**Powered knee orthosis, right leg**

**Who needs it**
- Rehabilitation clinics, for people whose thigh muscles are too weak to hold or swing the knee.
- The clinic lends it out, fits it to each wearer and repairs it with ordinary hand tools.

**What it must do**
- Drive the knee. The wearer's ankle is sound and must stay free.
- Support wearers of up to 100 kg in part, and swing a shank and foot of 4.5 kg.
- Let the therapist set support as a torque, and stay gentle when the foot strikes the ground.

**Targets**
- Knee torque: 25 N m in repeated steps, 60 N m peak.
- Swing speed: 150 degrees a second.
- Knee travel: straight to 90 degrees bent, and never more than 5 degrees past straight.
- Ankle: 40 degrees toes down to 30 degrees toes up.
- Knee to ankle: 430 mm, adjustable by 40 mm either way.
- Shank alignment: 5 degrees outward to 10 degrees inward.
- Depth: at most 110 mm out from the skin at the side of the thigh and knee, to pass chair arms.
- Mass: 3.4 kg with its energy supply.
- Running time: 3 hours at an average of 25 W.

**Safety and environment**
- If power or control fails, a knee loaded with 25 N m sinks no faster than 30 degrees a second.
- Parts against the wearer stay below 43 °C (IEC 60601-1).
- Used indoors and on dry streets, with sweat and daily wiping. Padding can be washed.

**Volume and maker**
- 120 a year.
- Made by a small precision machine shop and assembled by hand. No moulds or press tools for single parts.

**Design reasoning**

**What the leg asks of the drive**

1. **Loads.** With 4.5 kg all taken at the ankle and the longest setting, 488 mm, holding the leg out takes 4.5 × 9.81 × 0.488 = 22 N m. A drive rated at 32 N m leaves something for acceleration. At the 60 N m peak the calf, about 0.2 m below the knee, takes 60 / 0.2 = 300 N. The thigh, 0.126 m above it, takes about 480 N.

**Fitting 60 N m between skin and chair arm**

2. **Everything flat on the knee axis.** A screw actuator along the thigh loses. On a 40 mm crank its lever falls to 40 × cos 45° = 28 mm at the ends of a 90 degree travel, so it needs 2.1 kN there. The axis carries a 70 × 28 outrunner and a flat strain wave set of 100:1, 14 mm long. Two planetary stages would take about 30 mm and push the 102 mm depth to about 118.

3. **Motor and reducer.**
   - Torque: 0.45 N m × 100 × 0.72 = 32 N m, with the efficiency an estimate.
   - Peak: 13.3 A against 7 A gives about 61 N m.
   - Speed: 170 degrees a second needs 2,833 rpm of the motor's 3,000. Peak torque and full speed together would be 178 W, more than the 150 W motor gives.

4. **Two bearings.** The output turns in a 30 × 55 × 10 crossed roller bearing. The calf force acts about 0.13 m inboard and tilts it by about 40 N m, so it sees 300 + 2 × 40 / 0.042 = 2.2 kN of its 8.36 kN. The whole drive body rocks in the frame on a thin four-point bearing. That one takes calf and spring forces together. Even if their tilts added up, it would see about 2.7 kN of 4 kN.

**Feeling the wearer's torque**

5. **Springs behind the drive.** A rigid drive with strain gauges measures torque but passes on every heel strike. A torsion spring in the output would add to the depth. Here the drive body carries a lever, whose slot pushes a slider against coil springs. They lie in the 25.5 mm between frame and lever, a height that the reducer needs anyway.

6. **Spring sizes.** Four nests of two springs give 8.64 + 4.90 = 13.54 N/mm each.
   - Travel at 8 degrees is 88 × tan 8° = 12.4 mm.
   - Torque there is 4 × 13.54 × 12.4 × 88 / cos² 8° = 60 N m.
   - Preload is 12.5 mm, so no spring comes loose.
   - The outer spring, of 2.7 mm wire, carries 215 N at 716 MPa. Alone, with the same wire and outside, it would carry 337 N at about 1,120 MPa. That is why each nest has two.
   - Opposite windings keep the coils from interlocking.

7. **A slider that does not cock.** The roller pushes midway between two 6 mm rods, but 14.7 mm above them. That offset puts 670 × 14.7 / 34.2 / 2 = 144 N on each of the four ball bushes, and the slant of the lever's slot adds up to about 30 N. They are rated at 206 N.

8. **End stops.** Dogs under the crank disc meet a bridge across the spring walls 2 degrees past each end of the 0 to 90 degree travel. Rubber pads are squeezed by a quarter before metal meets metal.

**Following a leg that is not straight**

9. **Alignment hinge.** A fixed bar would press on a bowed leg. A fore-and-aft pin below the knee lets the shank swing from 7 degrees out to 13 in. Knee torque crosses this pin, so its eye is 22 mm wide. Even all 60 N m over bush centres 13.5 mm apart is 4.4 kN, or 65 MPa on the bushes.

10. **Shank length.** A 12 × 4 stainless bar slides in a milled aluminium upright. An M6 dog point enters one of its holes, at 10 mm pitch. A friction clamp could creep; a pin in a hole can't.

11. **Ankle.** A second sideways hinge and a free pivot follow the foot. The ankle's stops lie at 50 degrees down and 45 up, so they catch an empty foot plate and not a foot.

12. **Cuffs.** Shells are 2 mm polypropylene on plain cones, so every layer is cut flat. Plastic alone would bend at the mount, so 3 mm aluminium bands spread the force round thigh and calf. Hook-and-loop straps set the girth, and lacing dials tighten it.
   - The calf rim is cut low at the back. With the shank fully inward, a shell 30 mm higher would touch the thigh shell from about 95 degrees, and the drive could crush skin or fingers there.
   - At the metal stop, 92 degrees, the rim lies 122.8 mm from the thigh cuff's axis and the thigh padding reaches 93.4 mm. That leaves 29 mm, and a finger needs 25 mm (ISO 13854). A stop at 102 degrees would leave only about 10 mm.
   - The calf loses some support, but the band's upper arm, which carries the force, stays covered.

**Failing softly**

13. **Shorted motor instead of a brake.** A holding brake adds depth and locks the knee under a falling wearer. Here a latch turns on the three low-side transistors, and a relay whose break contacts join the motor phases drops out. The short therefore needs no power. The estimated sink rate is 25 degrees a second at 32 N m.

14. **Heat.** The drive board and brake resistors sit on the frame. Slots in the rear walls of the leg-side covers let air past rotor and board. Separate guards stop the drive at 100 °C in the winding or 48 °C on the frame.

15. **Energy on the belt.** Seven 18650 cells hold 7 × 3.6 × 3.5 = 88 Wh. On the waist they don't have to be swung.

16. **Leads.** One plug serves brace and charger, so the brace can't run while its battery charges. The control board's six sockets have different pole counts, so they can't be mixed up. The insole lead has a stored loop for the sliding bar and separate slack for the knee.

**Making 120 a year**

- Frame, walls, slider, crank and upright: 7075-T6, milled. Inside corners suit ordinary cutters.
- Housings, adapter and output flange: 7075-T6, turned with their seats in few chuckings, then drilled.
- Lever: 42CrMo4, with a hardened and ground slot for the roller.
- Clevis, bar and hinge pins: stainless 420. Ankle link and bolt: 303.
- Covers, sleeve, foot plate and battery case: PA12, printed from powder, mostly with 2 mm walls.
- Bands: 6061-T6, cut flat and rolled. Shells: cut flat and formed hot. Foam, cloth and leather: cut flat.
- Bought: motor, reducer set, bearings, flanged and ball bushes, springs' wire, dials, cells and connectors.

**Putting it together**

1. Fit the thin bearing, motor adapter and motor to the frame.
2. Build the reducer with its output bearing and lower it on.
3. Thread the free springs on the rods, and draw the walls in with the long rod screws. Fit lever and stop bridge.
4. Fit drive board, power inlet and leg-side covers.
5. Screw on the thigh cuff through its open side, then close it with tongue and straps.
6. Fit control board, crank disc, knee sensor, bracket and outer covers.
7. Add shank, bar and foot. Build the battery box, plug it in, and calibrate angle and torque.

For service, the outer cover comes off with two screws, the bar with one once the insole lead is unplugged. Pads lift to show the cuff screws.

**Check against the brief**

- Swinging 4.5 kg: holding it out is met, 22 N m at the longest shank against 32. Speeding up leg, brace and rotor, whose inertia counts 100² times at the knee, comes on top and has to be worked out. Support for a 100 kg wearer, its setting as a torque and gentleness at heel strike: to be tested.
- 25 N m in steps: met on torque, 32 N m. How long it holds that is to be tested, as the motor heats.
- 60 N m peak: the springs reach it, the motor only if the efficiency is at least 0.70, and our 0.72 is an estimate. Below that, motor or current limit must grow. To be tested, also since the reducer is sold at 34 N m and its peak needs the supplier's word.
- 150 degrees a second: met with a charged pack, 170. The motor's 3,000 rpm are given at 24 V, so 150 holds down to 24 × 2,500 / 3,000 = 20 V; from there to the 18 V cut-off it is missed. The cut-off must stay there, since it lets the knee sink, so the low-pack buzzer sends the wearer to a chair and the charger at 23 V, which costs some running time. Cells and leads have about 0.4 ohm, an estimate. A swing of 22 × 2.62 / 0.72 = 80 W, without the motor's own losses, takes about 4 A and leaves 21 V; the pack's limit of 10 A leaves 23 - 4 = 19 V. A test with worn cells must confirm that load doesn't slow the swing and peak current doesn't pull the pack below 18 V under a standing wearer.
- Knee 0 to 90, at most 5 past straight: met at the brace's own joint, 0 to 90, with metal at 2 past. Even there, with the shank fully inward, the calf rim stays about 29 mm from the thigh cuff, enough for a finger. Whether a soft fold of skin can still be caught between them is to be tested. Past straight, 8 mm of give in the shank cuff would add about 2.3 degrees at the wearer's own knee, and the thigh cuff some more. Whether the sum, with the stop's 2, stays within 5 is to be tested; if not, the stop must move.
- Ankle: met, 50 down and 45 up.
- Length: met, 378 to 488 mm, in 10 mm steps only.
- Alignment: met, 7 out to 13 in.
- Depth: met. From the thigh pad's inner face to the crank guard is 11 + 91 = 102 mm.
- Mass 3.4 kg: missed. The pieces add up to about 3.9 kg. A question to the buyer: will 3.9 kg do, with the battery box carried at the waist, or must drive or battery shrink, and peak torque or running time with them? Thinning frame plate, bands and the steel parts we make costs stiffness and can't bring 0.5 kg, as they weigh only about 0.8 kg in all. The model that follows has no lighter drive or battery, and it can't be released until this is settled.
- 3 hours at 25 W: to be tested. Full cells would give 88 / 25 = 3.5 h, but they are charged only to 4.1 V each, and heeding the buzzer at 23 V leaves some of that unused. The 3 hours take 75 Wh; if the pack gives less, it needs more cells, which adds mass.
- Sink rate, 43 °C on the skin, washing, and wiping near the open air slots: to be tested.
- Sweat: not shown. Upright and bands have no anodising in the model yet, and their finish must be settled before release.
- Repair with hand tools: met for covers, main boards and bar, which hexagon keys undo. Missed for the output bearing and the welded cells, which must go back to the maker. A question to the buyer: will that do, or must both be redesigned so that the clinic can change them?

**Trade-offs I accept**

- The springs have a finite life if every step reaches 60 N m both ways. How long it is, and when to change them, is still to be worked out.
- Each output flange is faced to suit its own bearing ring, so the two stay together.
- The bracket has only 0.02 mm a side in the clevis, so some pairs need fitting by hand. A few crank discs may bind on their dowels.
- At 60 N m the shank cuff may let the leg move by about 8 mm, an estimate to be tested.

design.py (build123d, millimetres) builds the pieces and their assembly, and ends with product, the parts list, where each made piece names the folder of its shop programs. Its other words: bodies: what moves as one, the first standing still; joins: how the copies of a body hold; joints: a tree, each at 0 in the pose drawn; stops: copies that meet at the end of a range; loops: pins that close a linkage; couples: gears, screws, belts and cables; springs: their two ends; cables: drawn only; order: each copy with the way it comes from, and how far; show: about six seconds of the product at work; stands: false if it is held, hung or bolted down; mounted: what a wall, door or bench holds; along: threaded on before the wire is fixed; yearly: how many are made in a year; spec: the ratings, loads, sizes and flows of such a product; drives: what moves each axis; tools: tool points with their payload; unit: two parts of one bought reducer or screw; tolerances: datums, sizes and fits that matter, by piece. Part 1 of 5:

FILE: design.py
"""Powered knee orthosis for the right leg: series elastic knee drive, two cuffs, shank bar, foot plate and belt battery."""

import functools
import math

from build123d import *


KNEE_HEIGHT = 484.4
THIGH_LEAN = 46
KNEE_BEND = 58
SHANK_TILT = 3
LINK_TILT = 9
ANKLE_BEND = 18

# Axes and their ranges
KNEE_RANGE = 90
STOP_OVERRUN = 2  # hard stops lie this far past each end
DEFLECTION = 8
ALIGN_AT = (-78, 14)  # y and z of the alignment pin on the crank
ALIGN_RANGE = (-7, 13)
HINGE_AT = (-280, -3.5)  # y and z of the lower pin on the shank
HINGE_RANGE = (-10, 25)
SLIDE_RANGE = (-60, 50)
LINK_LENGTH = 70
ANKLE_RANGE = (-50, 45)  # past a foot's own range both ways: the stops catch the empty foot plate, and never the wearer

# Screws: pitch, clearance hole and countersink
PITCH = {2: 0.4, 2.5: 0.45, 3: 0.5, 4: 0.7, 5: 0.8, 6: 1}
CLEAR = {2: 2.4, 2.5: 2.9, 3: 3.4, 4: 4.5, 5: 5.5, 6: 6.6}
SINK = 2.24  # ISO 10642 head over thread diameter
LEAD_IN = 0.4
PLAY = 0.2  # round printed pieces
NIP = 0.15  # a bearing ring stands this proud of its seat, so that its clamp bears on it
INSERT_D, INSERT_L = 4, 4  # M3 heat-set insert

# Flat outrunner motor on the leg side of the frame
MOTOR_R = 35
BELL_Z = (3, 23)
MOTOR_BASE_Z = (24, 28)
MOTOR_PILOT_R = 11
MOTOR_BOLT_R, MOTOR_BOLTS = 18, 4
SHAFT_D = 8
SHAFT_END = 51.5

# Its parallel key, DIN 6885 A
KEY_B = 2  # width
KEY_H = 2  # height
KEY_L = 8  # length over the round ends
KEY_CHAMFER = 0.2  # chamfer of the long edges
KEY_Z, KEY_SUNK = 47.2, 1.2

# Four-point thin section bearing 50.8 x 63.5 x 6.35, on which the drive body rocks
ROCK_D = 50.8  # bore
ROCK_OD = 63.5  # outer diameter
ROCK_B = 6.35  # width
ROCK_PITCH = 57.15  # balls' circle
ROCK_BALL = 3.18  # ball diameter, about
ROCK_N = 33  # balls, about
ROCK_LIP = 59.06  # outer ring's inner diameter at the top; wider where angular contact leaves the shoulder off
FRAME_TOP = 37
ROCK_TOP = FRAME_TOP + NIP
ROCK_Z = ROCK_TOP - ROCK_B
RING_R, RING_BOTTOM = 39, 29
RETAINER_T, RETAINER_BORE_R = 2, 30.25
RETAINER_BOLT_R, RETAINER_BOLTS = 35, 6

# Flat strain wave set, size 20, and its housing
SPLINE_R = 35
SPLINE_Z = (46, 52)
SPLINE_BOLT_R, SPLINE_BOLTS = 31, 12
TEETH_R = 25.4
CUP_Z = (58, 60)
RATIO = 100
WAVE_Z = (46.2, 51.8)
WAVE_BORE_R = 10
WAVE_BOLT_R, WAVE_BOLTS = 13, 4
HUB_R, HUB_Z = 16.5, 43
BODY_R, FLANGE_R = 34.5, 43
ADAPTER_Z = (35, 40, 42.5, 48)  # motor floor, underside of the flange, its floor, joint face
FLANGE_TOP = 54.5
BODY_BOLT_R, BODY_BOLTS, BODY_BOLT_START = 39.5, 9, 50
LEVER_BOLTS = 3
LEVER_DOWELS = (70, 110)
PAD_CUT = (40.75, 12.5, 145, 250)  # radius, width, start and sweep of the cut that leaves the lever's pad
SCALLOP_R, SCALLOP_D = 50, 24  # both flanges are cut back between their bolts
ORING_SEAT = (36.3, 0.8)

# Crossed roller bearing 30 x 55 x 10, output flange and crank
ROLLER_D = 30  # bore
ROLLER_OD = 55  # outer diameter
ROLLER_B = 10  # width
ROLLER_PITCH = 42.1  # rollers' circle
ROLLER_ROLLER = 3.8  # roller diameter, about
ROLLER_SEAM = 55  # diameter at which the split shows
ROLLER_Z = (61, 71)
HOUSING_TOP = 70
CAP_TOP, CAP_BOSS, CAP_RELIEF = 74, (23.5, 75), 0.3  # the relief clears the bearing's inner ring
CAP_BOLT_R, CAP_BOLTS, CAP_BOLT_START = 30.5, 6, 15
SEAL = (35, 42, 3)
OUTPUT_BOLT_R, OUTPUT_BOLTS = 11, 6
OUTPUT_DOWELS = [(0, -13), (0, 13)]
PILOT_D = 12
HUB_DOWEL_HOLE = 3.05  # H7, in the flexspline's hub: the pilot centres it, and retaining compound fills the room round its two dowels
CLAMP_RING = (15.5, 1.5)
SPACER_R = 18
FLANGE_NIP = 0.02  # the inner ring stands only this proud of the output flange, which is faced to suit its measured ring, so that the flexspline's hub is screwed down flat
MAGNET_D, MAGNET_T = 6, 2.5  # magnetised across
MAGNET_TOP = 79.5

# Crank disc in the face of the knee drum
DISC_R = 41.5
DISC_Z = (74.5, 75.3, 79.5)  # rim, hub seat, face
DISC_RINGS, DISC_ARM = (19.5, 32), 41  # radii of the lines in its face, and half the angle of the plain sector that carries the bracket
DISC_GROOVE, DISC_GROOVE_R, DISC_LINE_CORNER = 0.2, 2, 2.5  # the lines are shallow and round, so that no fatigue crack starts in them
DISC_RECESS_R = 24
DOG_R, DOG_SWEEP, DOG_BOTTOM = (35, 46), 14, 68

# Lever, slider and four nests of two springs, 13.5 N/mm a nest, which reach 60 N m at full deflection
LEVER_Z = (62.5, 66.5)
LEVER_W, LEVER_TOP = 20, 102
LEVER_FOOT = (35, 44, 42)  # inner and outer radius, angle of its ends
LEVER_SLOT = (74, 90)
ARM_SCREWS = [(0, 49.5), (0, 57)]
PIVOT_Y = 88
FOLLOWER_D, PIVOT_D, PIVOT_DEPTH, PIVOT_HOLE = 10, 6, 12, 15
ROD_D, ROD_Z, ROD_PITCH = 6, (FRAME_TOP + LEVER_Z[0]) / 2, 25.5
ROD_YS = (PIVOT_Y - ROD_PITCH / 2, PIVOT_Y + ROD_PITCH / 2)  # the roller pushes midway between the springs
ROD_SEAT, ROD_THREAD = 2.5, 17.5  # long end screws bite while the springs are free, and draw them to their preload
BALL_BUSH_D, BALL_BUSH_L = 12, 19  # linear ball bush LM6UU
SLIDER_WEB, SLIDER_TOP, SLIDER_TUBE_D = 5, 62, 13.6
SPRING_OD, SPRING_WIRE, SPRING_COILS = 24.5, 2.7, 5.9  # outer spring, right-hand
INNER_OD, INNER_WIRE, INNER_COILS = 18.3, 2, 7.5  # inner spring, left-hand, so that the two can't interlock
SPRING_PRELOAD = 12.5  # of both, more than the slider's travel
SEAT_L, SEAT_PLAY = 2, 0.3  # each end of each spring is centred over this length, with this play on its diameter
SPIGOT_D = INNER_OD - 2 * INNER_WIRE - SEAT_PLAY  # centres the inner spring, on wall and slider
SHOULDER_D = SPRING_OD - 2 * SPRING_WIRE - SEAT_PLAY  # on the slider: centres the outer spring, and the inner one bears on its face
SOCKET_D, SOCKET_MOUTH = SPRING_OD + SEAT_PLAY, 12  # in the wall: centres the outer spring, and is cut open where its rim would be thin
POST_RELIEF_D = SPRING_OD + 1  # the posts are hollowed beside the coils
BOX_HALF, BOX_INSIDE = 45.5, 41.5
BOX_Y = (56, 63.5, 112.5, 120)
BOX_Z = (SLIDER_TOP, 67.5)  # walls, lower posts
BOX_POST_X = (21, 35)  # lower and upper post
LOW_POST_Y, HIGH_POST_Y = sum(BOX_Y[:2]) / 2, sum(BOX_Y[2:]) / 2
WALL_SCREWS, WALL_DOWEL = [(25.5, LOW_POST_Y), (40, LOW_POST_Y), (40, HIGH_POST_Y)], (32.75, LOW_POST_Y)
STOP_DOWEL, STOP_SCREW, LUG_SCREW = [(x, LOW_POST_Y) for x in (24.5, 31, 40.5)]
TRAVEL = PIVOT_Y * math.tan(math.radians(DEFLECTION))
SOCKET_FLOOR, SPIGOT_FACE = BOX_INSIDE + SEAT_L, BOX_INSIDE - SEAT_L
SPRING_FITTED = SOCKET_FLOOR - SLIDER_WEB
INNER_FITTED = SPRING_FITTED - SEAT_L
SLIDER_HALF = round(SPIGOT_FACE - TRAVEL, 1)  # its tubes meet the walls' spigots before the coils close

# End stop: a flat dog squeezes the pad by a quarter, and then lies on the metal each side of it
STOP_T, STOP_WING, STOP_Y = 6, 36, (54, 66)
STOP_NOSE, STOP_R = 9, (35.6, 48)  # half angle and radii of its flanks
STOP_PAD, STOP_PAD_R, STOP_PAD_PROUD, STOP_PAD_CORNER = (6, 4), 40.8, 1, 1.4

# Arm that holds the knee sensor on the axis, dowelled to the stop bridge
KNEE_SENSOR_Z = 83.5
SENSOR_ARM_T, SENSOR_ARM_W, SENSOR_HEAD_R = 3, 11, 13.5
PEDESTAL, PEDESTAL_DOWEL_X = (22, 11), 7.25
DOWEL_SLOT = (3.5, 3.03)  # length and width: one dowel places the arm, and the other clocks it in this slot, which points at the first

# Frame plate, cuff mount and boards
FRAME_BOTTOM = 32
FRAME_SIDE = [(30, 20), (33, 38), (BOX_HALF, 38), (BOX_HALF, 134), (36, 150), (32, 172), (15, 184)]
FRAME_WINDOW = (145, 15)
FRAME_POCKETS = [(30, 88, 16, 28), (27, 149.5, 13, 15)]  # place and size, on each side
EAR_R, EAR_ANGLES = 44, (0, 180, 270)
MOUNT_X, MOUNT_ROWS = 14, (76, 126, 167)
MOUNT_POSTS, MOUNT_POST_D = [(x, y) for x in (-MOUNT_X, MOUNT_X) for y in MOUNT_ROWS[1:]], 10
MOUNT_Z, MOUNT_W = (3, 9), 14
CUFF_SCREWS, CUFF_BOSS_D = [(x, y) for x in (-MOUNT_X, MOUNT_X) for y in MOUNT_ROWS], 9  # bosses reach through saddle and shell, so that the screws clamp metal on metal
SHELL_SCREWS = [(-40, 126), (40, 126)]
CAP_SCREWS = [(-7, 179), (7, 179)]
DRIVE_BOARD, DRIVE_AT, DRIVE_GAP = (74, 60, 1.6), 88, 3
DRIVE_HOLES = [(x, y) for x in (-28, 28) for y in (-20, 20)]
DRIVE_PLUGS, LINK_TURN = {"J1": (0, 24), "J2": (-2, -24), "J3": (10.7, 20.7)}, 90  # supply, motor phases, link
SUPPLY_PINS, PHASE_PINS, PIN_HOLE = [(x, 16.8) for x in (2.5, -2.5)], [(DRIVE_PLUGS["J2"][0] + x, -15.8) for x in (-3.5, 0, 3.5)], 1.9  # XT30PW and MR30PW
HEAT_PAD, HEAT_PAD_AT = (40, 20, 3.5), (-2, -2)  # under the transistors, squeezed to the gap
RESISTOR, RESISTOR_HOLE, RESISTOR_AT = (15.8, 20.7, 4.8), 5.3, (28, 136)  # brake resistor in a TO-247 case, screwed to the frame; its hole from its end, and the hole's place
RESISTOR_LEAD, RESISTOR_PITCH, RESISTOR_ROW, LEAD_HOLE = (1.2, 0.6), 10.9, 25.4, 1.5  # its leads are bent through the drive board in this row
CONTROL_BOARD, CONTROL_AT, CONTROL_GAP = (62, 52, 1.6), 147, 12
CONTROL_HOLES = [(x, y) for x in (-26.5, 26.5) for y in (-21.5, 15.5)]
CONTROL_PLUGS = {"J1": (-15, -12.5), "J2": (15, -21), "J3": (0, -21), "J4": (-15, -21), "J5": (15, -12.5), "J6": (0, -12.5)}  # link, Halls and thermistor, knee, spring, keypad, insole
POLES = {"J1": 10, "J2": 8, "J3": 7, "J4": 9, "J5": 6, "J6": 3}  # no plug fits another's socket
SENSOR_BOARD, SENSOR_HOLES, SENSOR_PADS = (24, 15, 1), [(-9, 0), (9, 0)], 5.5
SPRING_SENSOR_AT, SPRING_SENSOR_Z = (-30, 47), 52
ARM_T, ARM_BOTTOM = 3, 56
ARM_MAGNET_D, ARM_MAGNET_OFFSET = 8, 4  # magnetised along its travel; it passes beside the chip, so that the field there turns with the deflection

# Covers
WALL = 2
DRUM_R, DRUM_TOP, DRUM_EDGE = 49, 78, 2.5
MOTOR_DRUM_R, MOTOR_DRUM_Z = 41.5, 30
NECK_TOP, CHANNEL_TOP = 37, 75
SEAM_Z, SEAM_SLOPE, SEAM_LIP = 49, 15, 2.5
DRUM_PANEL = (38, 35, 43)
DRUM_CATCH = (-56, 35.5, 4, 0.8)  # angle, z, size and height of the pip beside the seam
NECK_STEPS = [(29, (33, 60), 2), (30.5, (54, 68), 1)]  # y from, z from and to, and height of the steps under the main shell; the seam parts them
FLOOR_R, FLOOR_T = 39, 1.5  # metal plate between the wearer's knee and the rotor; it takes 500 N to close the gap
ROTOR_GUARD = (36.5, 38.5, 23.5)  # radii and top of the wall that keeps the leads off the rotor
SHELL_R, SHELL_Y, SHELL_TOP = 48.5, (35, 142), 80.5
SHELL_BAND = (51, 38, 54, 31)  # radius, z from and to, half width
SHELL_NOTCHES, SHELL_NOTCH = (57, 140), (4, 3.5)  # in its front edge, at the mount cover's seam
COVER_RIM, COVER_FACE = (47, 82), (35.5, 89)
LOBE_R = 16
COVER_NOTCH = [(50, 14), (33, 11), (12, -3), (-13, 4), (-17.5, 20), (-50, 27)]
COVER_SCREWS, COVER_SEAT = [(-26, 174.5), (26, 174.5)], 82.5
SNAP_Y, SNAP_W, SNAP_Z = 47, 8, 68
SHROUD_R, SHROUD_Y, SHROUD_TOP, SHROUD_CURVE = 49.5, 51, 145, 19
SHROUD_SCREW = (69, 11.5)
SADDLE = (44, 64, 176)  # width, y from and to
CAP_SHAPE, CAP_Z = [(23, 184), (23, 200), (16, 214)], (11, 40)
INLET = (15, 11, 24)  # locking power socket: width, height, z of its middle
PLUG_LATCH = (2, 4, 5)  # on the plug's front: how far it stands out, width and length
VENT_W, VENT_PITCH = 2.5, 6  # slots in the rear walls: air enters beside the rotor, and leaves above the drive board
MOTOR_VENTS, SHROUD_VENTS = (4, 8, (6, 19)), (82, 11, (8, 25))  # y of the first, number, z from and to
ROTOR_VENTS = [186 + 8 * k for k in range(5)]  # angles of those in the motor's drum
LEAD_D = 2.5
LEAD_CLIP, LEAD_NOTCH = (200, 23), (38, 47, 26.5)  # the insole lead is laid into an open clip (angle, z) and a notch (y from and to, z) of the motor cover

# Keypad on the front edge
KEYPAD_AT = (95, 59.5)
BEZEL, BEZEL_WINDOW = (40, 108, 3.5), (27, 83)
KEYPAD_BOARD = (30, 88, 0.8)
KEY_SWITCH_H = 1.9
FOIL_Z, FOIL_T, KEYCAP_T = KEY_SWITCH_H + 0.2, 0.5, 1  # a rubber sheet that lies just over the switches
ROUND_KEY = (29, 22)
OBLONG_KEYS, OBLONG_KEY = (9, -6.5, -22), (17, 12)
OVAL_KEY = (-35, 16, 10)
KEYPAD_PADS, KEYPAD_LAMP = 40.5, (0, 22)

# Offset bracket, clevis and guard
BRACKET_W, BRACKET_T = 24, 7
BRACKET_Y = (-21.5, -50.5, -56.5, -62.5)  # tip, inner face, top of the clevis's walls, back
BRACKET_Z = (13, 25.5, 37)  # end of the arm, of the clevis's walls and of its seat
BRACKET_PLAY = 0.02  # each side, between the clevis's walls
BRACKET_SCREWS = [(-5.5, -36), (5.5, -36), (0, -27.5)]
BRACKET_DOWELS = [(-7.5, -27), (7.5, -27)]
CLEVIS_SCREWS = [(x, z) for x in (-6.5, 6.5) for z in (19, 31)]
GUARD_SCREWS = [(-58, 50), (-58, 68)]
GUARD_HALF, GUARD_WALL = 14, 1.7
GUARD_SIDE = [(-19, 84.7, 0), (-42, 84.7, 6), (-54, 77, 5), (-52.5, 42, 20), (-54, 31, 5), (-64, 26.5, 8), (-77, 31.5, 5), (-86, 26.5, 4), (-110, 27.5, 0), (-111, 38.5, 1), (-96, 42, 18), (-80, 68, 60), (-68, 87.2, 3), (-25, 91, 2), (-19, 87.5, 0)]
GUARD_ROOM = [(-18, 20), (-18, 84.7), (-21.3, 84.7), (-21.3, 86.7), (-56, 86.7), (-66.5, 84.7), (-78, 67), (-91, 45), (-97, 40), (-109, 36.5), (-108.7, 31.5), (-112, 31.5), (-112, 20)]

# Both sideways hinges
KNUCKLE_R, KNUCKLE_W, EYE_W = 8, 24, 12
CLEVIS_W, UPRIGHT_EYE_W = 34, 22  # the upper hinge is the wider, since the knee's torque crosses its pin
FORK_FLOOR, STOP_CORNER = 8.2, 9.3
PIN_D, PIN_HEAD, PIN_CAP = 8, (15, 4), (16, 2)
BUSH_OD, BUSH_FLANGE = 10, (15, 1)
HINGE_BUSH_L, UPRIGHT_BUSH_L = 5.5, 9.5
WAVE_WASHER, WAVE_GAP = (8.2, 14, 0.15), 0.6  # its working height, of 1.08 free; it takes up the side play
FORK, CLEVIS_FORK = [(-eye / 2 - BUSH_FLANGE[1], eye / 2 + BUSH_FLANGE[1] + WAVE_GAP) for eye in (EYE_W, UPRIGHT_EYE_W)]

# Upright, sleeve and perforated bar
UPRIGHT_W, UPRIGHT_Z, UPRIGHT_END = 17, (-5.5, 5.8), -208
UPRIGHT_NECK = -11
BAR_W, BAR_T, BAR_LENGTH, BAR_END_R = 12, 4, 170, 5.5
CHANNEL_END = HINGE_AT[0] + BAR_LENGTH + SLIDE_RANGE[1]
BAR_HOLES, BAR_HOLE_D, BAR_PITCH, BAR_FIRST = 14, 4.2, 10, 24
BAR_COLLAR, BAR_PILOT = (12, 7), (0, 12)
SLEEVE_TOP, SLEEVE_FACE = -15, 8.5
SLEEVE_SECTION = [(-17, -30), (15.5, -30), (15.5, -1), (11.5, SLEEVE_FACE), (-11, SLEEVE_FACE), (-17, -4)]
SLEEVE_CORNER = (6, 9)  # cut off its foot at the rear
SLEEVE_DUCT, SLEEVE_EXIT = (12, -1.5), 13  # open to the upright's side, so that the lead is laid in with its plugs on
LEAD_STORE = [(8, 1.8), (12.4, 1.8), (14.2, -1.6), (23.5, -12.2), (23.5, -25), (15.5, -25), (15.5, -10), (8, -3.7)]  # section of the room in sleeve and fairing that takes the lead's spare length
STORE_Y = (-80, -156)  # its loop lengthens by 50 and shortens by 60 as the bar slides
STORE_STRANDS, STORE_STRAIGHT = [(10, -2.7), (21.6, -12.5), (11.3, -0.5)], 31  # x and z of the loop's three strands, and their length as drawn
LEAD_COLLAR, COLLAR_Y = (4.5, 8), -45  # a collar on the lead lies in a pocket of the duct, so that the knee keeps its own slack
LOCK_Y, SLEEVE_SCREW_Y = -186, -35
LOCK_D, LOCK_L, LOCK_HEAD, LOCK_DOG = 6, 10.4, (8, 2.2), (4, 3.5)  # its dog carries the bar in one of its holes, and its shoulder takes up the play against the sleeve
SLEEVE_FOOT_SCREWS = [(0, LOCK_Y + side * BAR_PITCH) for side in (1, -1)]

# Ankle link and foot
LINK_T, LINK_WAIST, ANKLE_R = 9.5, (8, -19), 13
LINK_HOLES = (-12.5, -52)
LINK_POCKET, LINK_POCKET_DEPTH = [(5.2, -17, 3.2), (8.6, -55, 3.2)], 5.5  # on the leg side, for the insole's connector
INLINE, INLINE_AT = (6, 9, 5), -34.5
ANKLE_SLOT, ANKLE_FLOOR = (-2.1, 2), 12.2
ANKLE_LANDS, ANKLE_EAR_R = [(-4, -10), (3, 8)], 1.5  # where the stirrup's rear and front ear lie flat on the slot's floor; their tips are round
ANKLE_HEAD, ANKLE_SOCKET = (15, 1.2), (5, 3)  # the bolt's head, and the flats and depth of its hexagon socket
ANKLE_NIP = 0.05  # the bolt is this much shorter than the link is thick, so that its screw clamps it to the link
STIRRUP_T, STIRRUP_W, STIRRUP_R, STIRRUP_RAKE = 3, 16, 12, 19
STIRRUP_DROP, STIRRUP_TAB, STIRRUP_BEND_R = 60, (40, 46), 3
SOLE_T, INSOLE_T = 3, 4  # over the stirrup's tab, which is let in flush
TOE_T, SOLE_TAPER = 1.5, (60, 140)  # it bends with the ball of the foot
SOLE = [(-42, 8, 26), (-42, 68, 26), (50, 66, 200), (150, 92, 90), (222, 82, 26), (222, 36, 34), (140, -6, 90), (60, 5, 200)]
SOLE_SCREWS = [(11, 18), (33, 18), (22, 37)]
FORCE_SENSORS, FORCE_SENSOR = [(-15, 38), (165, 52)], (40, 0.45)

# Cuffs: cones, with places given as (degrees from the outer side toward the front, mm up the cone, corner radius)
THIGH_CONE, SHANK_CONE = (80, 7), (80, 6)  # radius level with the joint, half angle
THIGH_SEAT, SHANK_SEAT = (0, -2, 0), (-23, -9, 6)  # x, z and swing of the line on which each touches its mount
SHELL_T, LINER_T, CLOTH_T = 2, 4, 1.5
TAPE_T, SEAM_ALLOWANCE, TAPE_FOLD_R = 0.5, 7, 1.5  # binding tape, how far cover and liner reach into it, and the inside of its folds
STITCHED = 0.2  # sewn pieces sink this far into the cloth, a rivet or a tape half as far
THIGH_TOP = [(100, 208, 0), (91.5, 227.5, 40), (66.5, 248, 200), (8, 290, 150), (-48.5, 254, 300), (-104, 222, 0)]
THIGH_BOTTOM = [(-104, 68, 0), (-86.5, 60, 100), (-41, 24.5, 45), (-27, -44, 25), (38.5, -44, 28), (44, 37, 40), (100, 48, 0)]
THIGH_SHELL = [(104, 58, 6), (104, 196, 8), (84, 217, 40), (8, 276, 150), (-48, 243, 300), (-104, 212, 100), (-152, 192, 14), (-152, 76, 14), (-104, 78, 60), (-84, 69, 100), (-40, 33, 30), (36, 30, 20), (52, 48, 30)]
TONGUE_FORK = [(100.5, 52, 3), (80, 52, 10), (80, 99, 10), (103, 107, 10), (103, 145, 10), (80, 153, 10), (80, 176, 10)]  # it slides inside liner and binding, and passes each side of the plate pad
THIGH_TONGUE = [(100.5, 31, 14), *TONGUE_FORK, (160, 160, 200), (222, 186, 12), (222, 84, 12), (160, 38, 150)]
THIGH_POCKET = [(84, 245, 0), (60, 133, 20), (82, 52, 0), (82, 30, 0), (115, 30, 0), (115, 245, 0)]
THIGH_REAR_POCKET = [(-100, 240, 0), (-93, 135, 30), (-97, 55, 0), (-115, 55, 0), (-115, 240, 0)]
THIGH_WINDOW = [(-40, 41, 6), (-47, 60, 12), (-33, 100, 60), (-29, 160, 60), (-16, 203, 30), (22, 206, 20), (26, 180, 20), (17, 145, 60), (19, 100, 60), (34, 58, 20), (34, 41, 6)]
KNEE_FLAP = [(-50, 10, 0), (-48, 58, 0), (-36, 58, 0), (-30, 43, 0), (32, 43, 0), (50, 20, 0), (50, -60, 0), (-50, -60, 0)]  # panel under the motor
TONGUE_RIVETS, TONGUE_SPACER = [(215, 112), (215, 130)], 5  # the spacers set it inside the liner
BACKING = [(16.5, 66, 5), (16.5, 86, 5), (5, 86, 4), (5, 104, 4), (13, 104, 20), (55, 115, 8), (55, 137, 8), (13, 148, 20), (5, 148, 4), (5, 157, 4), (14.5, 157, 5), (14.5, 177, 5)]  # front half of the thigh band
BACKING_PAD = [(20, 60, 8), (22, 100, 12), (58, 111, 10), (58, 141, 10), (22, 152, 12), (18, 183, 8)]
BAND_SCREWS = [(side * turn, MOUNT_ROWS[1]) for side in (-1, 1) for turn in (38, 50)]
BACKING_T, PLATE_PAD_T = 3, 3
HOOK_TAPE, HOOK_SPOTS = (25, 20), {THIGH_CONE: ((-24, 24), 126), SHANK_CONE: ((-26, 37), -76)}  # size; turns and run on each band
LINER_SEAMS = {THIGH_CONE: 0, SHANK_CONE: 7}  # each liner is cut in two halves, which butt above and below its backing plate
SHANK_TOP = [(96, -50.5, 0), (58.5, -46, 60), (39, -32.5, 40), (14.5, 4.5, 14), (-82, -52.5, 0)]  # low at the back, so that a finger has room before the thigh cuff at the knee's stop
SHANK_BOTTOM = [(-100, -181, 0), (-51, -197, 150), (0, -226, 35), (40.5, -213, 100), (88.5, -208, 40), (99, -204, 0)]
SHANK_SHELL = [(151, -186, 14), (151, -51, 14), (106, -53, 10), (98, -59, 10), (56, -54, 60), (30, -32, 30), (22, -17, 4), (0, -17, 10), (-83, -61, 60), (-150, -66, 14), (-150, -168, 14), (-100, -173, 60), (-48, -190, 150), (-12, -210, 10), (24, -209, 20), (88, -199, 80), (110, -192, 60)]
SHANK_POCKET = [(93, -45, 0), (63, -133, 30), (94, -210, 0), (120, -210, 0), (120, -45, 0)]
SHANK_REAR_POCKET = [(-77, -22, 0), (-58, -114, 25), (-100, -186, 0), (-115, -186, 0), (-115, -22, 0)]
SHANK_SLIT = [(3, 10, 0), (30, 10, 0), (29.5, -15, 0), (17, -212, 0), (17, -235, 0), (-17, -235, 0), (-17, -212, 0), (2, -15, 0)]
SLEEVE_SPOTS = [(2.5, -62), (1, -78), (-6, -162), (-7, -178), (21, -62), (20, -78), (15, -162), (14, -178)]  # screws into the sleeve, four at the root of each pair of arms
SHANK_BACKING = [(27, -54, 30), (78, -70, 8), (78, -88, 8), (16, -100, 14), (12, -140, 14), (78, -160, 8), (78, -178, 8), (20, -186, 30),
                 (-13, -186, 30), (-86, -166, 8), (-86, -148, 8), (-2, -140, 14), (2, -100, 14), (-76, -82, 8), (-76, -64, 8), (-3, -54, 30)]  # shank band: two arms to the shin and two to the calf
SHANK_BAND_SCREWS = [(54, -78), (70, -79), (53, -168), (70, -169), (-46, -74), (-61, -73), (-58, -159), (-76, -157)]
SHANK_PAD = [(82, -64, 12), (82, -184, 12), (4, -194, 60), (-89, -171, 12), (-80, -58, 12), (10, -46, 60)]
FAIRING = [(-46, 38, -33), (-203, 29, -16)]  # y, and the x and z at which the padding runs out on the cuff

# Dials and straps: the cuff's cone, the dial, and the fold of the strap round its ring.
# The tail sets the girth: it lies on a patch with hooks on both faces, which grips the strap anywhere. Drawn up to the dial it takes in 70 at the thigh and 45 at the calf; for a slimmer leg it is cut shorter.
STRAPS = {"upper": (THIGH_CONE, (100, 163), (243, 162)), "lower": (THIGH_CONE, (101, 73), (243, 96)), "shank": (SHANK_CONE, (107, -135), (272, -119))}
STRAP_W, STRAP_GAP = 38, 21
DIAL_D, DIAL_Z = 32, (1.4, 8, 15)
DIAL_WINDOW = (9.5, 4, 8, 0.8)  # in the knob's face: place, sizes and depth
TAB_T, TAB_TAIL, TAB_TIP = 2, 28, 7
TAB_SLOT, TAB_WASHER = (-19.5, 2, 9), (3.2, 9, 0.8)  # place, width and length; under the rivet's head
RING_WIRE, RING_INSIDE, FOLD_FLAT = 3, (10, 39), 7
ANCHOR_W, ANCHOR_EYE, ANCHOR_SLOPE, ANCHOR_CREASE_R = 20, 4.2, 35, 2  # webbing that is folded round the ring and riveted to the shell
ANCHOR_REACH, ANCHOR_END, ANCHOR_RIVETS = 11, 5, (-5, 5)  # from its rivets to the ring and to its end
HOOK_PATCH, PATCH_BARE = (60, 36), 12  # its end stays bare for the pull tab
PULL_AT, PULL_LIFT, PULL_TAB = 0.6, 15, (22, 14, 1)  # share of the strap's length, degrees, sizes
PULL_FOOT, PULL_CREASE_R = 10, 4  # the end that is sewn on

# Battery box on the waist belt
BATTERY_AT, BATTERY_YAW = (-356, -37, KNEE_HEIGHT + 389), 14
CASE, LID_T = (150, 80, 50), 4
CASE_SCREWS = [(x, y) for x in (-69, 69) for y in (-34, 34)]
CELL_D, CELL_L, CELL_PITCH, CELLS, FIRST_CELL = 18.4, 65, 19.6, 7, (-55, -37)
HOLDER_T, HOLDER_Y = 6, 20
STRIP = (8, 0.2)
OUTLET_AT = (15, -19)
CASE_SEAM = (-22, 0.8, 0.4)  # z, width and depth
VENT_AT, VENT_D = (58, -27), 3  # x and z in the bottom of the box
GAUGE_AT, GAUGE_PANEL, PANEL_T = (42, -21), (39, 20), 0.3
GAUGE_LIGHTS, GAUGE_BUTTON = [(-14 + 4.5 * k, 3) for k in range(5)], (13, 2)
GAUGE_BOARD, GAUGE_HOLES, GAUGE_Z = (50, 22, 1.6), [(-21, 0), (21, 0)], -7
GAUGE_PLUG, GAUGE_POLES = (12, -5), 2  # on its underside
SWITCH_BODY, SWITCH_STEM, SWITCH_TRAVEL = (5.2, 5.2, 1.2), (2, 0.55, 5), 0.25  # stem: diameter, from and to
PROTECTION_AT, PROTECTION = (44, 0), (32, 52, 5)
FUSE_Z, FUSE_HOLDER = -30, (26, 11, 18)
MAIN_SWITCH_AT, SWITCH_WELL = (45, -19), (25, 19, 5)  # x and z in the top of the box; it lies in a well, so that a knock can't work it
BELT_T, BELT_R, BELT_X, BELT_DEPTH, BELT_SLOPE = 1.5, 105, (-140, 145), 340, 11
BELT_LOOP, BELT_SLOT = (33, 30, 46), 2.2  # x, width and height of its slot, and its depth

# Side-release buckle
BUCKLE_STRAP = 38  # width of the strap
BUCKLE_W = 43.5  # width
BUCKLE_H = 8.5  # thickness
BUCKLE_L = 63  # length, closed
BUCKLE_SOCKET = 41  # length of the socket
BUCKLE_SLOT = 4  # length of a strap slot
BUCKLE_BAR = 4  # width of a strap bar
BUCKLE_WALL = 1.5  # wall over the prongs
BUCKLE_RING = 7.5  # length of the socket's closed mouth

# Rocker switch 21 x 15
ROCKER_L = 21  # rim length, in front of the panel
ROCKER_W = 15  # rim width
ROCKER_RIM = 2  # rim thickness
ROCKER_CUT_L = 19.2  # cut-out length
ROCKER_CUT_W = 13  # cut-out width
ROCKER_PANEL_MIN = 0.8  # thinnest panel
ROCKER_PANEL_MAX = 2.5  # thickest panel
ROCKER_DEPTH = 12.5  # body depth behind the panel's front, without the tabs
ROCKER_TILT = 10  # tilt of the rocker to either side
ROCKER_TAB_W = 4.8  # width of the push-on tabs
ROCKER_TAB_L = 7.5  # length of the tabs
ROCKER_TABS = [[0, 0], [7, 0]]  # tabs' places, x and y

# Strain relief bushing
RELIEF_HOLE = 12  # panel hole, diameter
RELIEF_FLATS = 10.8  # panel hole, across its two flats
RELIEF_PANEL = 2.4  # thickest panel; the thinnest is 0.8
RELIEF_HEAD = 15  # head, largest width
RELIEF_HEAD_T = 6.4  # head stands out from the panel
RELIEF_LENGTH = 16  # length in all
RELIEF_CORD_W = 6.8  # cord width
RELIEF_CORD_H = 6.8  # cord height; equal to the width if round

THIGH = Location(Plane((0, 0, KNEE_HEIGHT), (1, 0, 0), (0, -1, 0))) * Rot(0, 0, THIGH_LEAN)
CRANK = THIGH * Rot(0, 0, -KNEE_BEND)
UPPER_PIN = CRANK * Pos(0, *ALIGN_AT)
SHANK = UPPER_PIN * Rot(SHANK_TILT, 0, 0)
BAR = SHANK * Pos(0, *HINGE_AT)
LINK = BAR * Rot(LINK_TILT, 0, 0)
ANKLE = LINK * Pos(0, -LINK_LENGTH, 0)
FOOT = ANKLE * Rot(0, 0, ANKLE_BEND)
STIRRUP_BEND = 90 - SHANK_TILT - LINK_TILT
BEND_AXIS = Pos(0, -STIRRUP_DROP, -STIRRUP_T / 2 - STIRRUP_BEND_R)
ON_TAB = BEND_AXIS * Rot(STIRRUP_BEND, 0, 0) * Pos(0, 0, STIRRUP_BEND_R) * Rot(180, 0, 0)  # x forward, y inward, z up from the stirrup's tab
UNDERFOOT = FOOT * ON_TAB
KEYPAD_FACE = Location(Plane((SHELL_R, *KEYPAD_AT), (0, 0, -1), (1, 0, 0)))
KEYPAD = THIGH * KEYPAD_FACE
BATTERY = Pos(BATTERY_AT) * Rot(0, 0, -BATTERY_YAW) * Rot(90, 0, 0)
BELT = BATTERY * Pos(BELT_LOOP[0], 0, -CASE[2]) * Rot(0, 0, -BELT_SLOPE)
FLIP, ALONG_X, BACK_X, ALONG_Y, BACK_Y = Rot(180, 0, 0), Rot(0, 90, 0), Rot(0, -90, 0), Rot(-90, 0, 0), Rot(90, 0, 0)
UP, DOWN = (Align.CENTER, Align.CENTER, Align.MIN), (Align.CENTER, Align.CENTER, Align.MAX)


# ---------------------------------------------------------------- sketches and features that many pieces use

def polar(radius, angle):
    return (radius * math.cos(math.radians(angle)), radius * math.sin(math.radians(angle)))


def circle_of(radius, count, start=0):
    return [polar(radius, start + 360 * k / count) for k in range(count)]


def tangent_point(start, centre, radius, side):
    """Where a line from start touches a circle; side is 1 with the circle on its left."""
    back = Vector(start) - Vector(centre)
    return tuple(Vector(centre) + back.normalized().rotate(Axis.Z, side * math.degrees(math.acos(radius / back.length))) * radius)[:2]


def mirrored(side):
    return [*side, *[(-p[0], *p[1:]) for p in reversed(side)]]


def both_sides(*spots):
    return [(side * x, y) for side in (-1, 1) for x, y in spots]


def chamfered(profile):
    """The corners of an outline; a third number chamfers that corner."""
    points = []
    for before, corner, after in zip([profile[-1], *profile], profile, [*profile[1:], profile[0]]):
        if len(corner) == 2:
            points.append(corner)
            continue
        for other in (before, after):
            share = corner[2] / math.dist(corner[:2], other[:2])
            points.append((corner[0] + (other[0] - corner[0]) * share, corner[1] + (other[1] - corner[1]) * share))
    return points

def outline(points, plane=Plane.XY):
    """A sketch through points; a third number rounds that corner."""
    with BuildSketch(plane) as sketch:
        with BuildLine():
            Polyline(*[p[:2] for p in points], close=True)
        make_face()
        for x, y, radius in [p for p in points if len(p) == 3 and p[2]]:
            fillet(sketch.vertices().sort_by_distance((x, y, 0))[0], radius)
    return sketch.sketch


def half_section(profile):
    """The sketch that a turned piece is revolved from: (radius, z) or (radius, z, chamfer)."""
    return outline(chamfered(profile), Plane.XZ)


def oblong(radius, low, high, z):
    """A sketch that is square at y = low and round about y = high."""
    with BuildSketch(Plane.XY.offset(z)) as sketch:
        with BuildLine():
            Polyline((radius, high), (radius, low), (-radius, low), (-radius, high))
            ThreePointArc((-radius, high), (0, high + radius), (radius, high))
        make_face()
    return sketch.sketch


def block(xs, ys, zs, mode=Mode.ADD):
    with Locations((min(xs), min(ys), min(zs))):
        Box(abs(xs[1] - xs[0]), abs(ys[1] - ys[0]), abs(zs[1] - zs[0]), align=Align.MIN, mode=mode)


def posts(spots, diameter, zs, mode=Mode.ADD):
    with Locations(*[(x, y, min(zs)) for x, y in spots]):
        Cylinder(diameter / 2, abs(zs[1] - zs[0]), align=UP, mode=mode)


def on(z, spots, turn=Rot()):
    """Places on a level face; with FLIP, on its underside."""
    return [Pos(x, y, z) * turn for x, y in spots]


def holes(places, diameter, depth):
    with Locations(*places):
        Cylinder(diameter / 2, depth, align=DOWN, mode=Mode.SUBTRACT)


def sinks(places, diameter):
    with Locations(*places):
        Cone(0, diameter / 2, diameter / 2, align=DOWN, mode=Mode.SUBTRACT)


def countersunk(places, thread, depth):
    holes(places, CLEAR[thread], depth)
    sinks(places, SINK * thread)


def reamed(places, diameter, depth):
    holes(places, diameter, depth)
    sinks(places, diameter + 2 * 0.3)


def core_depth(thread, depth):
    return depth + 2 * PITCH[thread]


def blind_tapped(places, thread, depth):
    holes(places, thread, depth)
    holes(places, thread - PITCH[thread], core_depth(thread, depth))


def stop_eye(radius, floor, corner, swing, toward):
    """Kites from the centre of a hinge's eye to its two corners that meet the floor of its fork at the ends of swing."""
    reach = math.degrees(math.acos(floor / corner))
    back = math.degrees(math.acos(radius / corner))
    angles = (toward + swing[0] - reach, toward + swing[1] + reach)
    return [[(0, 0), polar(radius, a - back), polar(corner, a), polar(radius, a + back)] for a in angles]


def eye_corners(radius, floor, corner, swing, toward):
    """The kites from the eye to each of these corners, added to the sketch in hand."""
    for kite in stop_eye(radius, floor, corner, swing, toward):
        Polygon(*kite, align=None)


# ---------------------------------------------------------------- knee drive, all about the knee axis

MOTOR_SPOTS = circle_of(MOTOR_BOLT_R, MOTOR_BOLTS, 45)
RETAINER_SPOTS = circle_of(RETAINER_BOLT_R, RETAINER_BOLTS)
SPLINE_SPOTS = circle_of(SPLINE_BOLT_R, SPLINE_BOLTS)
WAVE_SPOTS = circle_of(WAVE_BOLT_R, WAVE_BOLTS, 45)
BODY_SPOTS = circle_of(BODY_BOLT_R, BODY_BOLTS, BODY_BOLT_START)
SCALLOPS = circle_of(SCALLOP_R, BODY_BOLTS, BODY_BOLT_START + 180 / BODY_BOLTS)[LEVER_BOLTS - 1:]
LEVER_DOWEL_SPOTS = [polar(BODY_BOLT_R, a) for a in LEVER_DOWELS]
CAP_SPOTS = circle_of(CAP_BOLT_R, CAP_BOLTS, CAP_BOLT_START)
OUTPUT_SPOTS = circle_of(OUTPUT_BOLT_R, OUTPUT_BOLTS)
FLEXSPLINE_DOWELS = circle_of(OUTPUT_BOLT_R, 2, 30)
ARM_MAGNET_AT = tuple(v * (1 - ARM_MAGNET_OFFSET / math.hypot(*SPRING_SENSOR_AT)) for v in SPRING_SENSOR_AT)
EAR_SPOTS = [polar(EAR_R, a) for a in EAR_ANGLES]
DRIVE_SPOTS = [(x, DRIVE_AT + y) for x, y in DRIVE_HOLES]
CONTROL_SPOTS = [(x, CONTROL_AT + y) for x, y in CONTROL_HOLES]
SENSOR_SPOTS = [(SPRING_SENSOR_AT[0] + x, SPRING_SENSOR_AT[1] + y) for x, y in SENSOR_HOLES]
RESISTOR_SPOTS = both_sides(RESISTOR_AT)
RESISTOR_PINS = both_sides(*[(RESISTOR_AT[0] + side * RESISTOR_PITCH / 2, RESISTOR_ROW) for side in (-1, 1)])
SENSOR_LEAD, SENSOR_LEAD_D = (SPRING_SENSOR_AT[0], SPRING_SENSOR_AT[1] + SENSOR_PADS), 5
BLIND = 7  # thread depth of the blind M3 holes
DOWEL_DEPTH = 5
DOWEL_POSITION = {3: 0.015, 4: 0.02}  # by diameter: zone of each hole where two round dowels carry torque in two tight holes

ADAPTER = [(MOTOR_PILOT_R, ROCK_Z + NIP, LEAD_IN), (ROCK_D / 2, ROCK_Z + NIP, LEAD_IN), (ROCK_D / 2, ROCK_TOP), (27, ROCK_TOP), (27, ADAPTER_Z[1]), (FLANGE_R, ADAPTER_Z[1], LEAD_IN),
           (FLANGE_R, ADAPTER_Z[3], LEAD_IN), (SPLINE_R, ADAPTER_Z[3], 0.3), (SPLINE_R, ADAPTER_Z[2]), (22.5, ADAPTER_Z[2], LEAD_IN), (22.5, ADAPTER_Z[0]), (MOTOR_PILOT_R, ADAPTER_Z[0], LEAD_IN)]
HOUSING = [(ORING_SEAT[0], ADAPTER_Z[3]), (FLANGE_R, ADAPTER_Z[3], LEAD_IN), (FLANGE_R, LEVER_Z[0]), (BODY_R, LEVER_Z[0]), (BODY_R, HOUSING_TOP, LEAD_IN), (ROLLER_OD / 2, HOUSING_TOP, LEAD_IN),
           (ROLLER_OD / 2, ROLLER_Z[0]), (26, ROLLER_Z[0]), (26, SPLINE_Z[1], LEAD_IN), (SPLINE_R, SPLINE_Z[1]), (SPLINE_R, ADAPTER_Z[3] + ORING_SEAT[1], 0.2), (ORING_SEAT[0], ADAPTER_Z[3] + ORING_SEAT[1])]
BEARING_CAP = [(ROLLER_OD / 2, HOUSING_TOP + NIP, 0.3), (BODY_R, HOUSING_TOP + NIP, LEAD_IN), (BODY_R, CAP_TOP, 0.3), (CAP_BOSS[0], CAP_TOP), (*CAP_BOSS, LEAD_IN), (SEAL[1] / 2, CAP_BOSS[1], LEAD_IN),
               (SEAL[1] / 2, CAP_BOSS[1] - SEAL[2]), (19, CAP_BOSS[1] - SEAL[2]), (19, ROLLER_Z[1] + CAP_RELIEF), (23, ROLLER_Z[1] + CAP_RELIEF), (23, ROLLER_Z[1]), (ROLLER_OD / 2, ROLLER_Z[1])]
PILOT_R = PILOT_D / 2 - 0.01
OUTPUT_FLANGE = [(0, CUP_Z[0] + 0.2), (PILOT_R, CUP_Z[0] + 0.2, LEAD_IN), (PILOT_R, ROLLER_Z[0] + FLANGE_NIP), (ROLLER_D / 2, ROLLER_Z[0] + FLANGE_NIP, LEAD_IN), (ROLLER_D / 2, ROLLER_Z[1]), (SEAL[0] / 2, ROLLER_Z[1], 0.3),
                 (SEAL[0] / 2, DISC_Z[1], LEAD_IN), (PILOT_R, DISC_Z[1]), (PILOT_R, MAGNET_TOP, LEAD_IN), (0, MAGNET_TOP)]
HUB = [(SHAFT_D / 2, HUB_Z, 0.3), (HUB_R, HUB_Z, LEAD_IN), (HUB_R, WAVE_Z[0], LEAD_IN), (WAVE_BORE_R - 0.01, WAVE_Z[0]), (WAVE_BORE_R - 0.01, WAVE_Z[1], LEAD_IN), (SHAFT_D / 2, WAVE_Z[1], 0.3)]
KEYWAY_TO = SHAFT_D / 2 + 1


def make_motor_adapter():
    with BuildPart() as adapter:
        revolve(half_section(ADAPTER), Axis.Z)
        holes(on(ADAPTER_Z[0], MOTOR_SPOTS), CLEAR[4], 10)
        holes(on(ADAPTER_Z[3], BODY_SPOTS), 3, 10)
        holes(on(ADAPTER_Z[3], SCALLOPS), SCALLOP_D, 10)
    return adapter.part


def make_reducer_housing():
    radius, width, start, sweep = PAD_CUT
    with BuildPart() as housing:
        revolve(half_section(HOUSING), Axis.Z)
        with BuildSketch(Plane.XY.offset(FLANGE_TOP)):
            SlotArc(Edge.make_three_point_arc(*[polar(radius, start + sweep * k / 2) for k in range(3)]), width)
        extrude(amount=LEVER_Z[0] - FLANGE_TOP, mode=Mode.SUBTRACT)
        holes(on(LEVER_Z[0], BODY_SPOTS), CLEAR[3], 20)
        holes(on(LEVER_Z[0], SCALLOPS), SCALLOP_D, 20)
        reamed(on(LEVER_Z[0], LEVER_DOWEL_SPOTS), 3, 20)
        blind_tapped(on(SPLINE_Z[1], SPLINE_SPOTS, FLIP), 3, BLIND)
        blind_tapped(on(HOUSING_TOP, CAP_SPOTS), 3, BLIND)
    return housing.part


def make_bearing_cap():
    with BuildPart() as cap:
        revolve(half_section(BEARING_CAP), Axis.Z)
        countersunk(on(CAP_TOP, CAP_SPOTS), 3, 10)
    return cap.part


def make_bearing_retainer():
    with BuildPart() as retainer:
        posts([(0, 0)], 2 * RING_R, (ROCK_TOP, ROCK_TOP + RETAINER_T))
        holes(on(ROCK_TOP + RETAINER_T, [(0, 0)]), 2 * RETAINER_BORE_R, RETAINER_T)
        countersunk(on(ROCK_TOP + RETAINER_T, RETAINER_SPOTS), 3, 10)
    return retainer.part


def make_output_flange():
    with BuildPart() as flange:
        revolve(half_section(OUTPUT_FLANGE), Axis.Z)
        holes(on(DISC_Z[1], OUTPUT_SPOTS), 4, 20)
        reamed(on(DISC_Z[1], OUTPUT_DOWELS), 3, DOWEL_DEPTH)
        reamed(on(DISC_Z[1], FLEXSPLINE_DOWELS), 3, 20)
        holes(on(MAGNET_TOP, [(0, 0)]), MAGNET_D + 0.1, MAGNET_T)
    return flange.part


def make_shaft_hub():
    with BuildPart() as hub:
        revolve(half_section(HUB), Axis.Z)
        holes(on(WAVE_Z[0], WAVE_SPOTS), CLEAR[3], 10)
        block((0, KEYWAY_TO), (-KEY_B / 2, KEY_B / 2), (HUB_Z, WAVE_Z[1]), Mode.SUBTRACT)
    return hub.part


def bolt_ring(radius, thickness):
    with BuildPart() as ring:
        with BuildSketch():
            Circle(radius)
            Circle(PILOT_D / 2 + PLAY, mode=Mode.SUBTRACT)
            with Locations(*OUTPUT_SPOTS):
                Circle(CLEAR[4] / 2, mode=Mode.SUBTRACT)
        extrude(amount=thickness)
    return ring.part


def make_clamp_ring():
    return bolt_ring(*CLAMP_RING)


def make_bearing_spacer():
    with BuildPart() as spacer:
        add(bolt_ring(SPACER_R, ROLLER_Z[0] - CUP_Z[1]))
        holes(on(ROLLER_Z[0] - CUP_Z[1], FLEXSPLINE_DOWELS), CLEAR[3], 10)
    return spacer.part


DISC_ARM_EDGES = (DISC_ARM - 90, 270 - DISC_ARM)
DOG_STARTS = (90 - STOP_NOSE - STOP_OVERRUN - DOG_SWEEP, 90 + STOP_NOSE + KNEE_RANGE + STOP_OVERRUN)


def disc_line():
    """The middle of the ball that cuts the lines: they go round the hub, and stop short of the bracket on both sides."""
    with BuildLine(Plane.XY.offset(DISC_Z[2] - DISC_GROOVE + DISC_GROOVE_R)) as line:
        for radius in DISC_RINGS:
            CenterArc((0, 0), radius, DISC_ARM_EDGES[0], DISC_ARM_EDGES[1] - DISC_ARM_EDGES[0])
        for angle in DISC_ARM_EDGES:
            Line(*[polar(radius, angle) for radius in DISC_RINGS])
        fillet(line.vertices(), DISC_LINE_CORNER)
    return line.wire()


def make_crank_disc():
    line = disc_line()
    with BuildPart() as disc:
        posts([(0, 0)], 2 * DISC_R, (DISC_Z[0], DISC_Z[2]))
        posts([(0, 0)], 2 * DISC_RECESS_R, DISC_Z[:2], Mode.SUBTRACT)
        for start in DOG_STARTS:  # dogs that meet the end stop
            with BuildSketch(Plane.XZ.rotated((0, 0, start))):
                with Locations((DOG_R[0], DOG_BOTTOM)):
                    Rectangle(DOG_R[1] - DOG_R[0], DISC_Z[0] - DOG_BOTTOM, align=Align.MIN)
            revolve(axis=Axis.Z, revolution_arc=DOG_SWEEP)
        with BuildSketch(line ^ 0):
            Circle(DISC_GROOVE_R)
        sweep(path=line, mode=Mode.SUBTRACT)
        reamed(on(DISC_Z[1], [(0, 0)], FLIP), PILOT_D, 10)
        reamed(on(DISC_Z[1], OUTPUT_DOWELS, FLIP), 3, 10)
        countersunk(on(DISC_Z[2], OUTPUT_SPOTS), 4, 10)
        holes(on(DISC_Z[2], BRACKET_SCREWS), 4, 10)
        reamed(on(DISC_Z[2], BRACKET_DOWELS), 4, 10)
    return disc.part


# ---------------------------------------------------------------- frame and series springs

BOX_SCREWS, BOX_DOWELS = both_sides(*WALL_SCREWS), both_sides(WALL_DOWEL)
STOP_SCREWS, STOP_DOWELS, LUG_SCREWS = both_sides(STOP_SCREW), both_sides(STOP_DOWEL), both_sides(LUG_SCREW)


def make_frame_plate():
    with BuildPart() as frame:
        with BuildSketch(Plane.XY.offset(FRAME_BOTTOM)) as plan:
            Polygon(*mirrored(FRAME_SIDE), align=None)
            Circle(RING_R)
            fillet([v for v in plan.vertices() if v.Y > 1], 4)
            for angle in EAR_ANGLES:  # for the motor cover
                with Locations(polar(EAR_R - 4, angle)):
                    SlotCenterToCenter(8, 5.4, rotation=angle)
            fillet([v for v in plan.vertices() if abs(math.hypot(v.X, v.Y) - RING_R) < 0.01 and 1 < abs(v.Y) and v.Y < 15], 3.2)
            with Locations((0, FRAME_WINDOW[0])):
                Circle(FRAME_WINDOW[1], mode=Mode.SUBTRACT)
            for x, y, width, length in FRAME_POCKETS:
                with Locations(*both_sides((x, y))):
                    RectangleRounded(width, length, 5.5, mode=Mode.SUBTRACT)
        extrude(amount=FRAME_TOP - FRAME_BOTTOM)
        posts([(0, 0)], 2 * RING_R - 1, (RING_BOTTOM, FRAME_BOTTOM))
        holes(on(FRAME_TOP, [(0, 0)]), 2 * RETAINER_BORE_R, 10)
        reamed(on(FRAME_TOP, [(0, 0)]), ROCK_OD, FRAME_TOP - ROCK_Z)
        holes(on(FRAME_TOP, RETAINER_SPOTS + DRIVE_SPOTS + CONTROL_SPOTS + RESISTOR_SPOTS + SHELL_SCREWS + CAP_SCREWS), 3, 10)
        holes(on(FRAME_TOP, EAR_SPOTS), 2.5, 10)
        holes(on(FRAME_TOP, SENSOR_SPOTS), 2, 10)
        holes(on(FRAME_TOP, [SENSOR_LEAD]), SENSOR_LEAD_D, 10)
        reamed(on(FRAME_TOP, BOX_DOWELS), 3, 10)
        countersunk(on(FRAME_TOP, MOUNT_POSTS), 5, 10)
        countersunk(on(FRAME_BOTTOM, BOX_SCREWS, FLIP), 4, 10)
    return frame.part


def make_lever():
    inner, outer, end = LEVER_FOOT
    with BuildPart() as lever:
        with BuildSketch(Plane.XY.offset(LEVER_Z[0])) as plan:
            SlotArc(Edge.make_three_point_arc(*[polar((inner + outer) / 2, a) for a in (end + 7, 90, 173 - end)]), outer - inner)
            with Locations((0, outer - 4)):
                Rectangle(LEVER_W, LEVER_TOP - outer + 4, align=(Align.CENTER, Align.MIN))
            fillet([v for v in plan.vertices() if abs(abs(v.X) - LEVER_W / 2) < 0.01], 6)
            with Locations((0, sum(LEVER_SLOT) / 2)):
                SlotCenterToCenter(LEVER_SLOT[1] - LEVER_SLOT[0], FOLLOWER_D, rotation=90, mode=Mode.SUBTRACT)
        extrude(amount=LEVER_Z[1] - LEVER_Z[0])
        countersunk(on(LEVER_Z[1], BODY_SPOTS[:LEVER_BOLTS]), 3, 10)
        reamed(on(LEVER_Z[1], LEVER_DOWEL_SPOTS), 3, 10)
        holes(on(LEVER_Z[1], ARM_SCREWS), 3, 10)
    return lever.part


BOX_THREAD = 8
ROD_SPOTS = [(y, ROD_Z) for y in ROD_YS]
ROD_END = SPIGOT_FACE + ROD_SEAT


def make_front_spring_wall():
    low, high = BOX_Z
    with BuildPart() as wall:
        side = [(BOX_Y[0], FRAME_TOP), (BOX_Y[3], FRAME_TOP), (BOX_Y[3], ROD_Z + 4, 3), (ROD_YS[1] + 6, low, 6), (BOX_Y[1], low, 3.2), (BOX_Y[1], high), (BOX_Y[0], high)]
        extrude(outline(side, Plane.YZ.offset(BOX_POST_X[0])), amount=BOX_HALF - BOX_POST_X[0], dir=(1, 0, 0))
        block((0, BOX_INSIDE), BOX_Y[1:3], (FRAME_TOP, high), Mode.SUBTRACT)
        block((0, BOX_POST_X[1]), BOX_Y[2:], (FRAME_TOP, high), Mode.SUBTRACT)
        holes([Pos(BOX_INSIDE, *spot) * ALONG_X for spot in ROD_SPOTS], POST_RELIEF_D, BOX_INSIDE)
        with BuildSketch(Plane.YZ.offset(BOX_INSIDE)):  # sockets of the outer springs
            with Locations(*ROD_SPOTS):
                Circle(SOCKET_D / 2)
                Rectangle(SOCKET_MOUTH, 2 * SOCKET_D)
            with Locations((PIVOT_Y, ROD_Z)):
                Rectangle(ROD_PITCH, SOCKET_MOUTH)
        extrude(amount=SEAT_L, mode=Mode.SUBTRACT)
        with Locations(*[Pos(SOCKET_FLOOR, *spot) * BACK_X for spot in ROD_SPOTS]):
            Cylinder(SPIGOT_D / 2, SOCKET_FLOOR - SPIGOT_FACE, align=UP)
        reamed([Pos(SPIGOT_FACE, *spot) * BACK_X for spot in ROD_SPOTS], ROD_D, ROD_SEAT)
        countersunk([Pos(BOX_HALF, *spot) * ALONG_X for spot in ROD_SPOTS], 3, BOX_HALF - ROD_END)
        blind_tapped(on(FRAME_TOP, WALL_SCREWS, FLIP), 4, BOX_THREAD)
        reamed([*on(FRAME_TOP, [WALL_DOWEL], FLIP), *on(high, [STOP_DOWEL])], 3, DOWEL_DEPTH + 1)
        blind_tapped(on(high, [STOP_SCREW]), 4, BOX_THREAD + 1)
        blind_tapped(on(high, [LUG_SCREW]), 3, BLIND)
    return wall.part


def make_rear_spring_wall():
    with BuildPart() as wall:
        add(mirror(make_front_spring_wall(), Plane.YZ, mode=Mode.PRIVATE))
    return wall.part


def make_slider():
    with BuildPart() as slider:
        with BuildSketch(Plane.YZ):  # the web that all four nests bear on, and the seat of the roller
            with Locations((PIVOT_Y, ROD_Z)):
                SlotCenterToCenter(ROD_PITCH, 2 * (SLIDER_TOP - ROD_Z))
        extrude(amount=SLIDER_WEB, both=True)
        with Locations(*[Pos(0, *spot) * ALONG_X for spot in ROD_SPOTS]):
            Cylinder(SHOULDER_D / 2, 2 * (SLIDER_WEB + SEAT_L))
            Cylinder(SPIGOT_D / 2, 2 * (SLIDER_WEB + 2 * SEAT_L))
            Cylinder(SLIDER_TUBE_D / 2, 2 * SLIDER_HALF)
        reamed([Pos(0, *spot) * turn * Pos(0, 0, SLIDER_HALF) for spot in ROD_SPOTS for turn in (ALONG_X, BACK_X)], BALL_BUSH_D, SLIDER_HALF)
        reamed(on(SLIDER_TOP, [(0, PIVOT_Y)]), PIVOT_D, PIVOT_HOLE)
    return slider.part


FOLLOWER_T = LEVER_Z[1] - SLIDER_TOP
PIVOT_R, FOLLOWER_R = PIVOT_D / 2 + 0.015, (PIVOT_D / 2 + 0.04, FOLLOWER_D / 2 - 0.02)
PIVOT_PIN = [(0, -PIVOT_DEPTH), (PIVOT_R, -PIVOT_DEPTH, LEAD_IN), (PIVOT_R, FOLLOWER_T + 0.2), (4.5, FOLLOWER_T + 0.2), (4.5, FOLLOWER_T + 1.7, LEAD_IN), (0, FOLLOWER_T + 1.7)]
FOLLOWER = [(FOLLOWER_R[0], 0, 0.3), (FOLLOWER_R[1], 0, 0.3), (FOLLOWER_R[1], FOLLOWER_T, 0.3), (FOLLOWER_R[0], FOLLOWER_T, 0.3)]
ROD_R = ROD_D / 2 - 0.005  # h6
GUIDE_ROD = [(0, -ROD_END), (ROD_R, -ROD_END, 0.3), (ROD_R, ROD_END, 0.3), (0, ROD_END)]


def make_pivot_pin():
    with BuildPart() as pin:
        revolve(half_section(PIVOT_PIN), Axis.Z)
    return pin.part


def make_pivot_roller():
    with BuildPart() as roller:
        revolve(half_section(FOLLOWER), Axis.Z)
    return roller.part
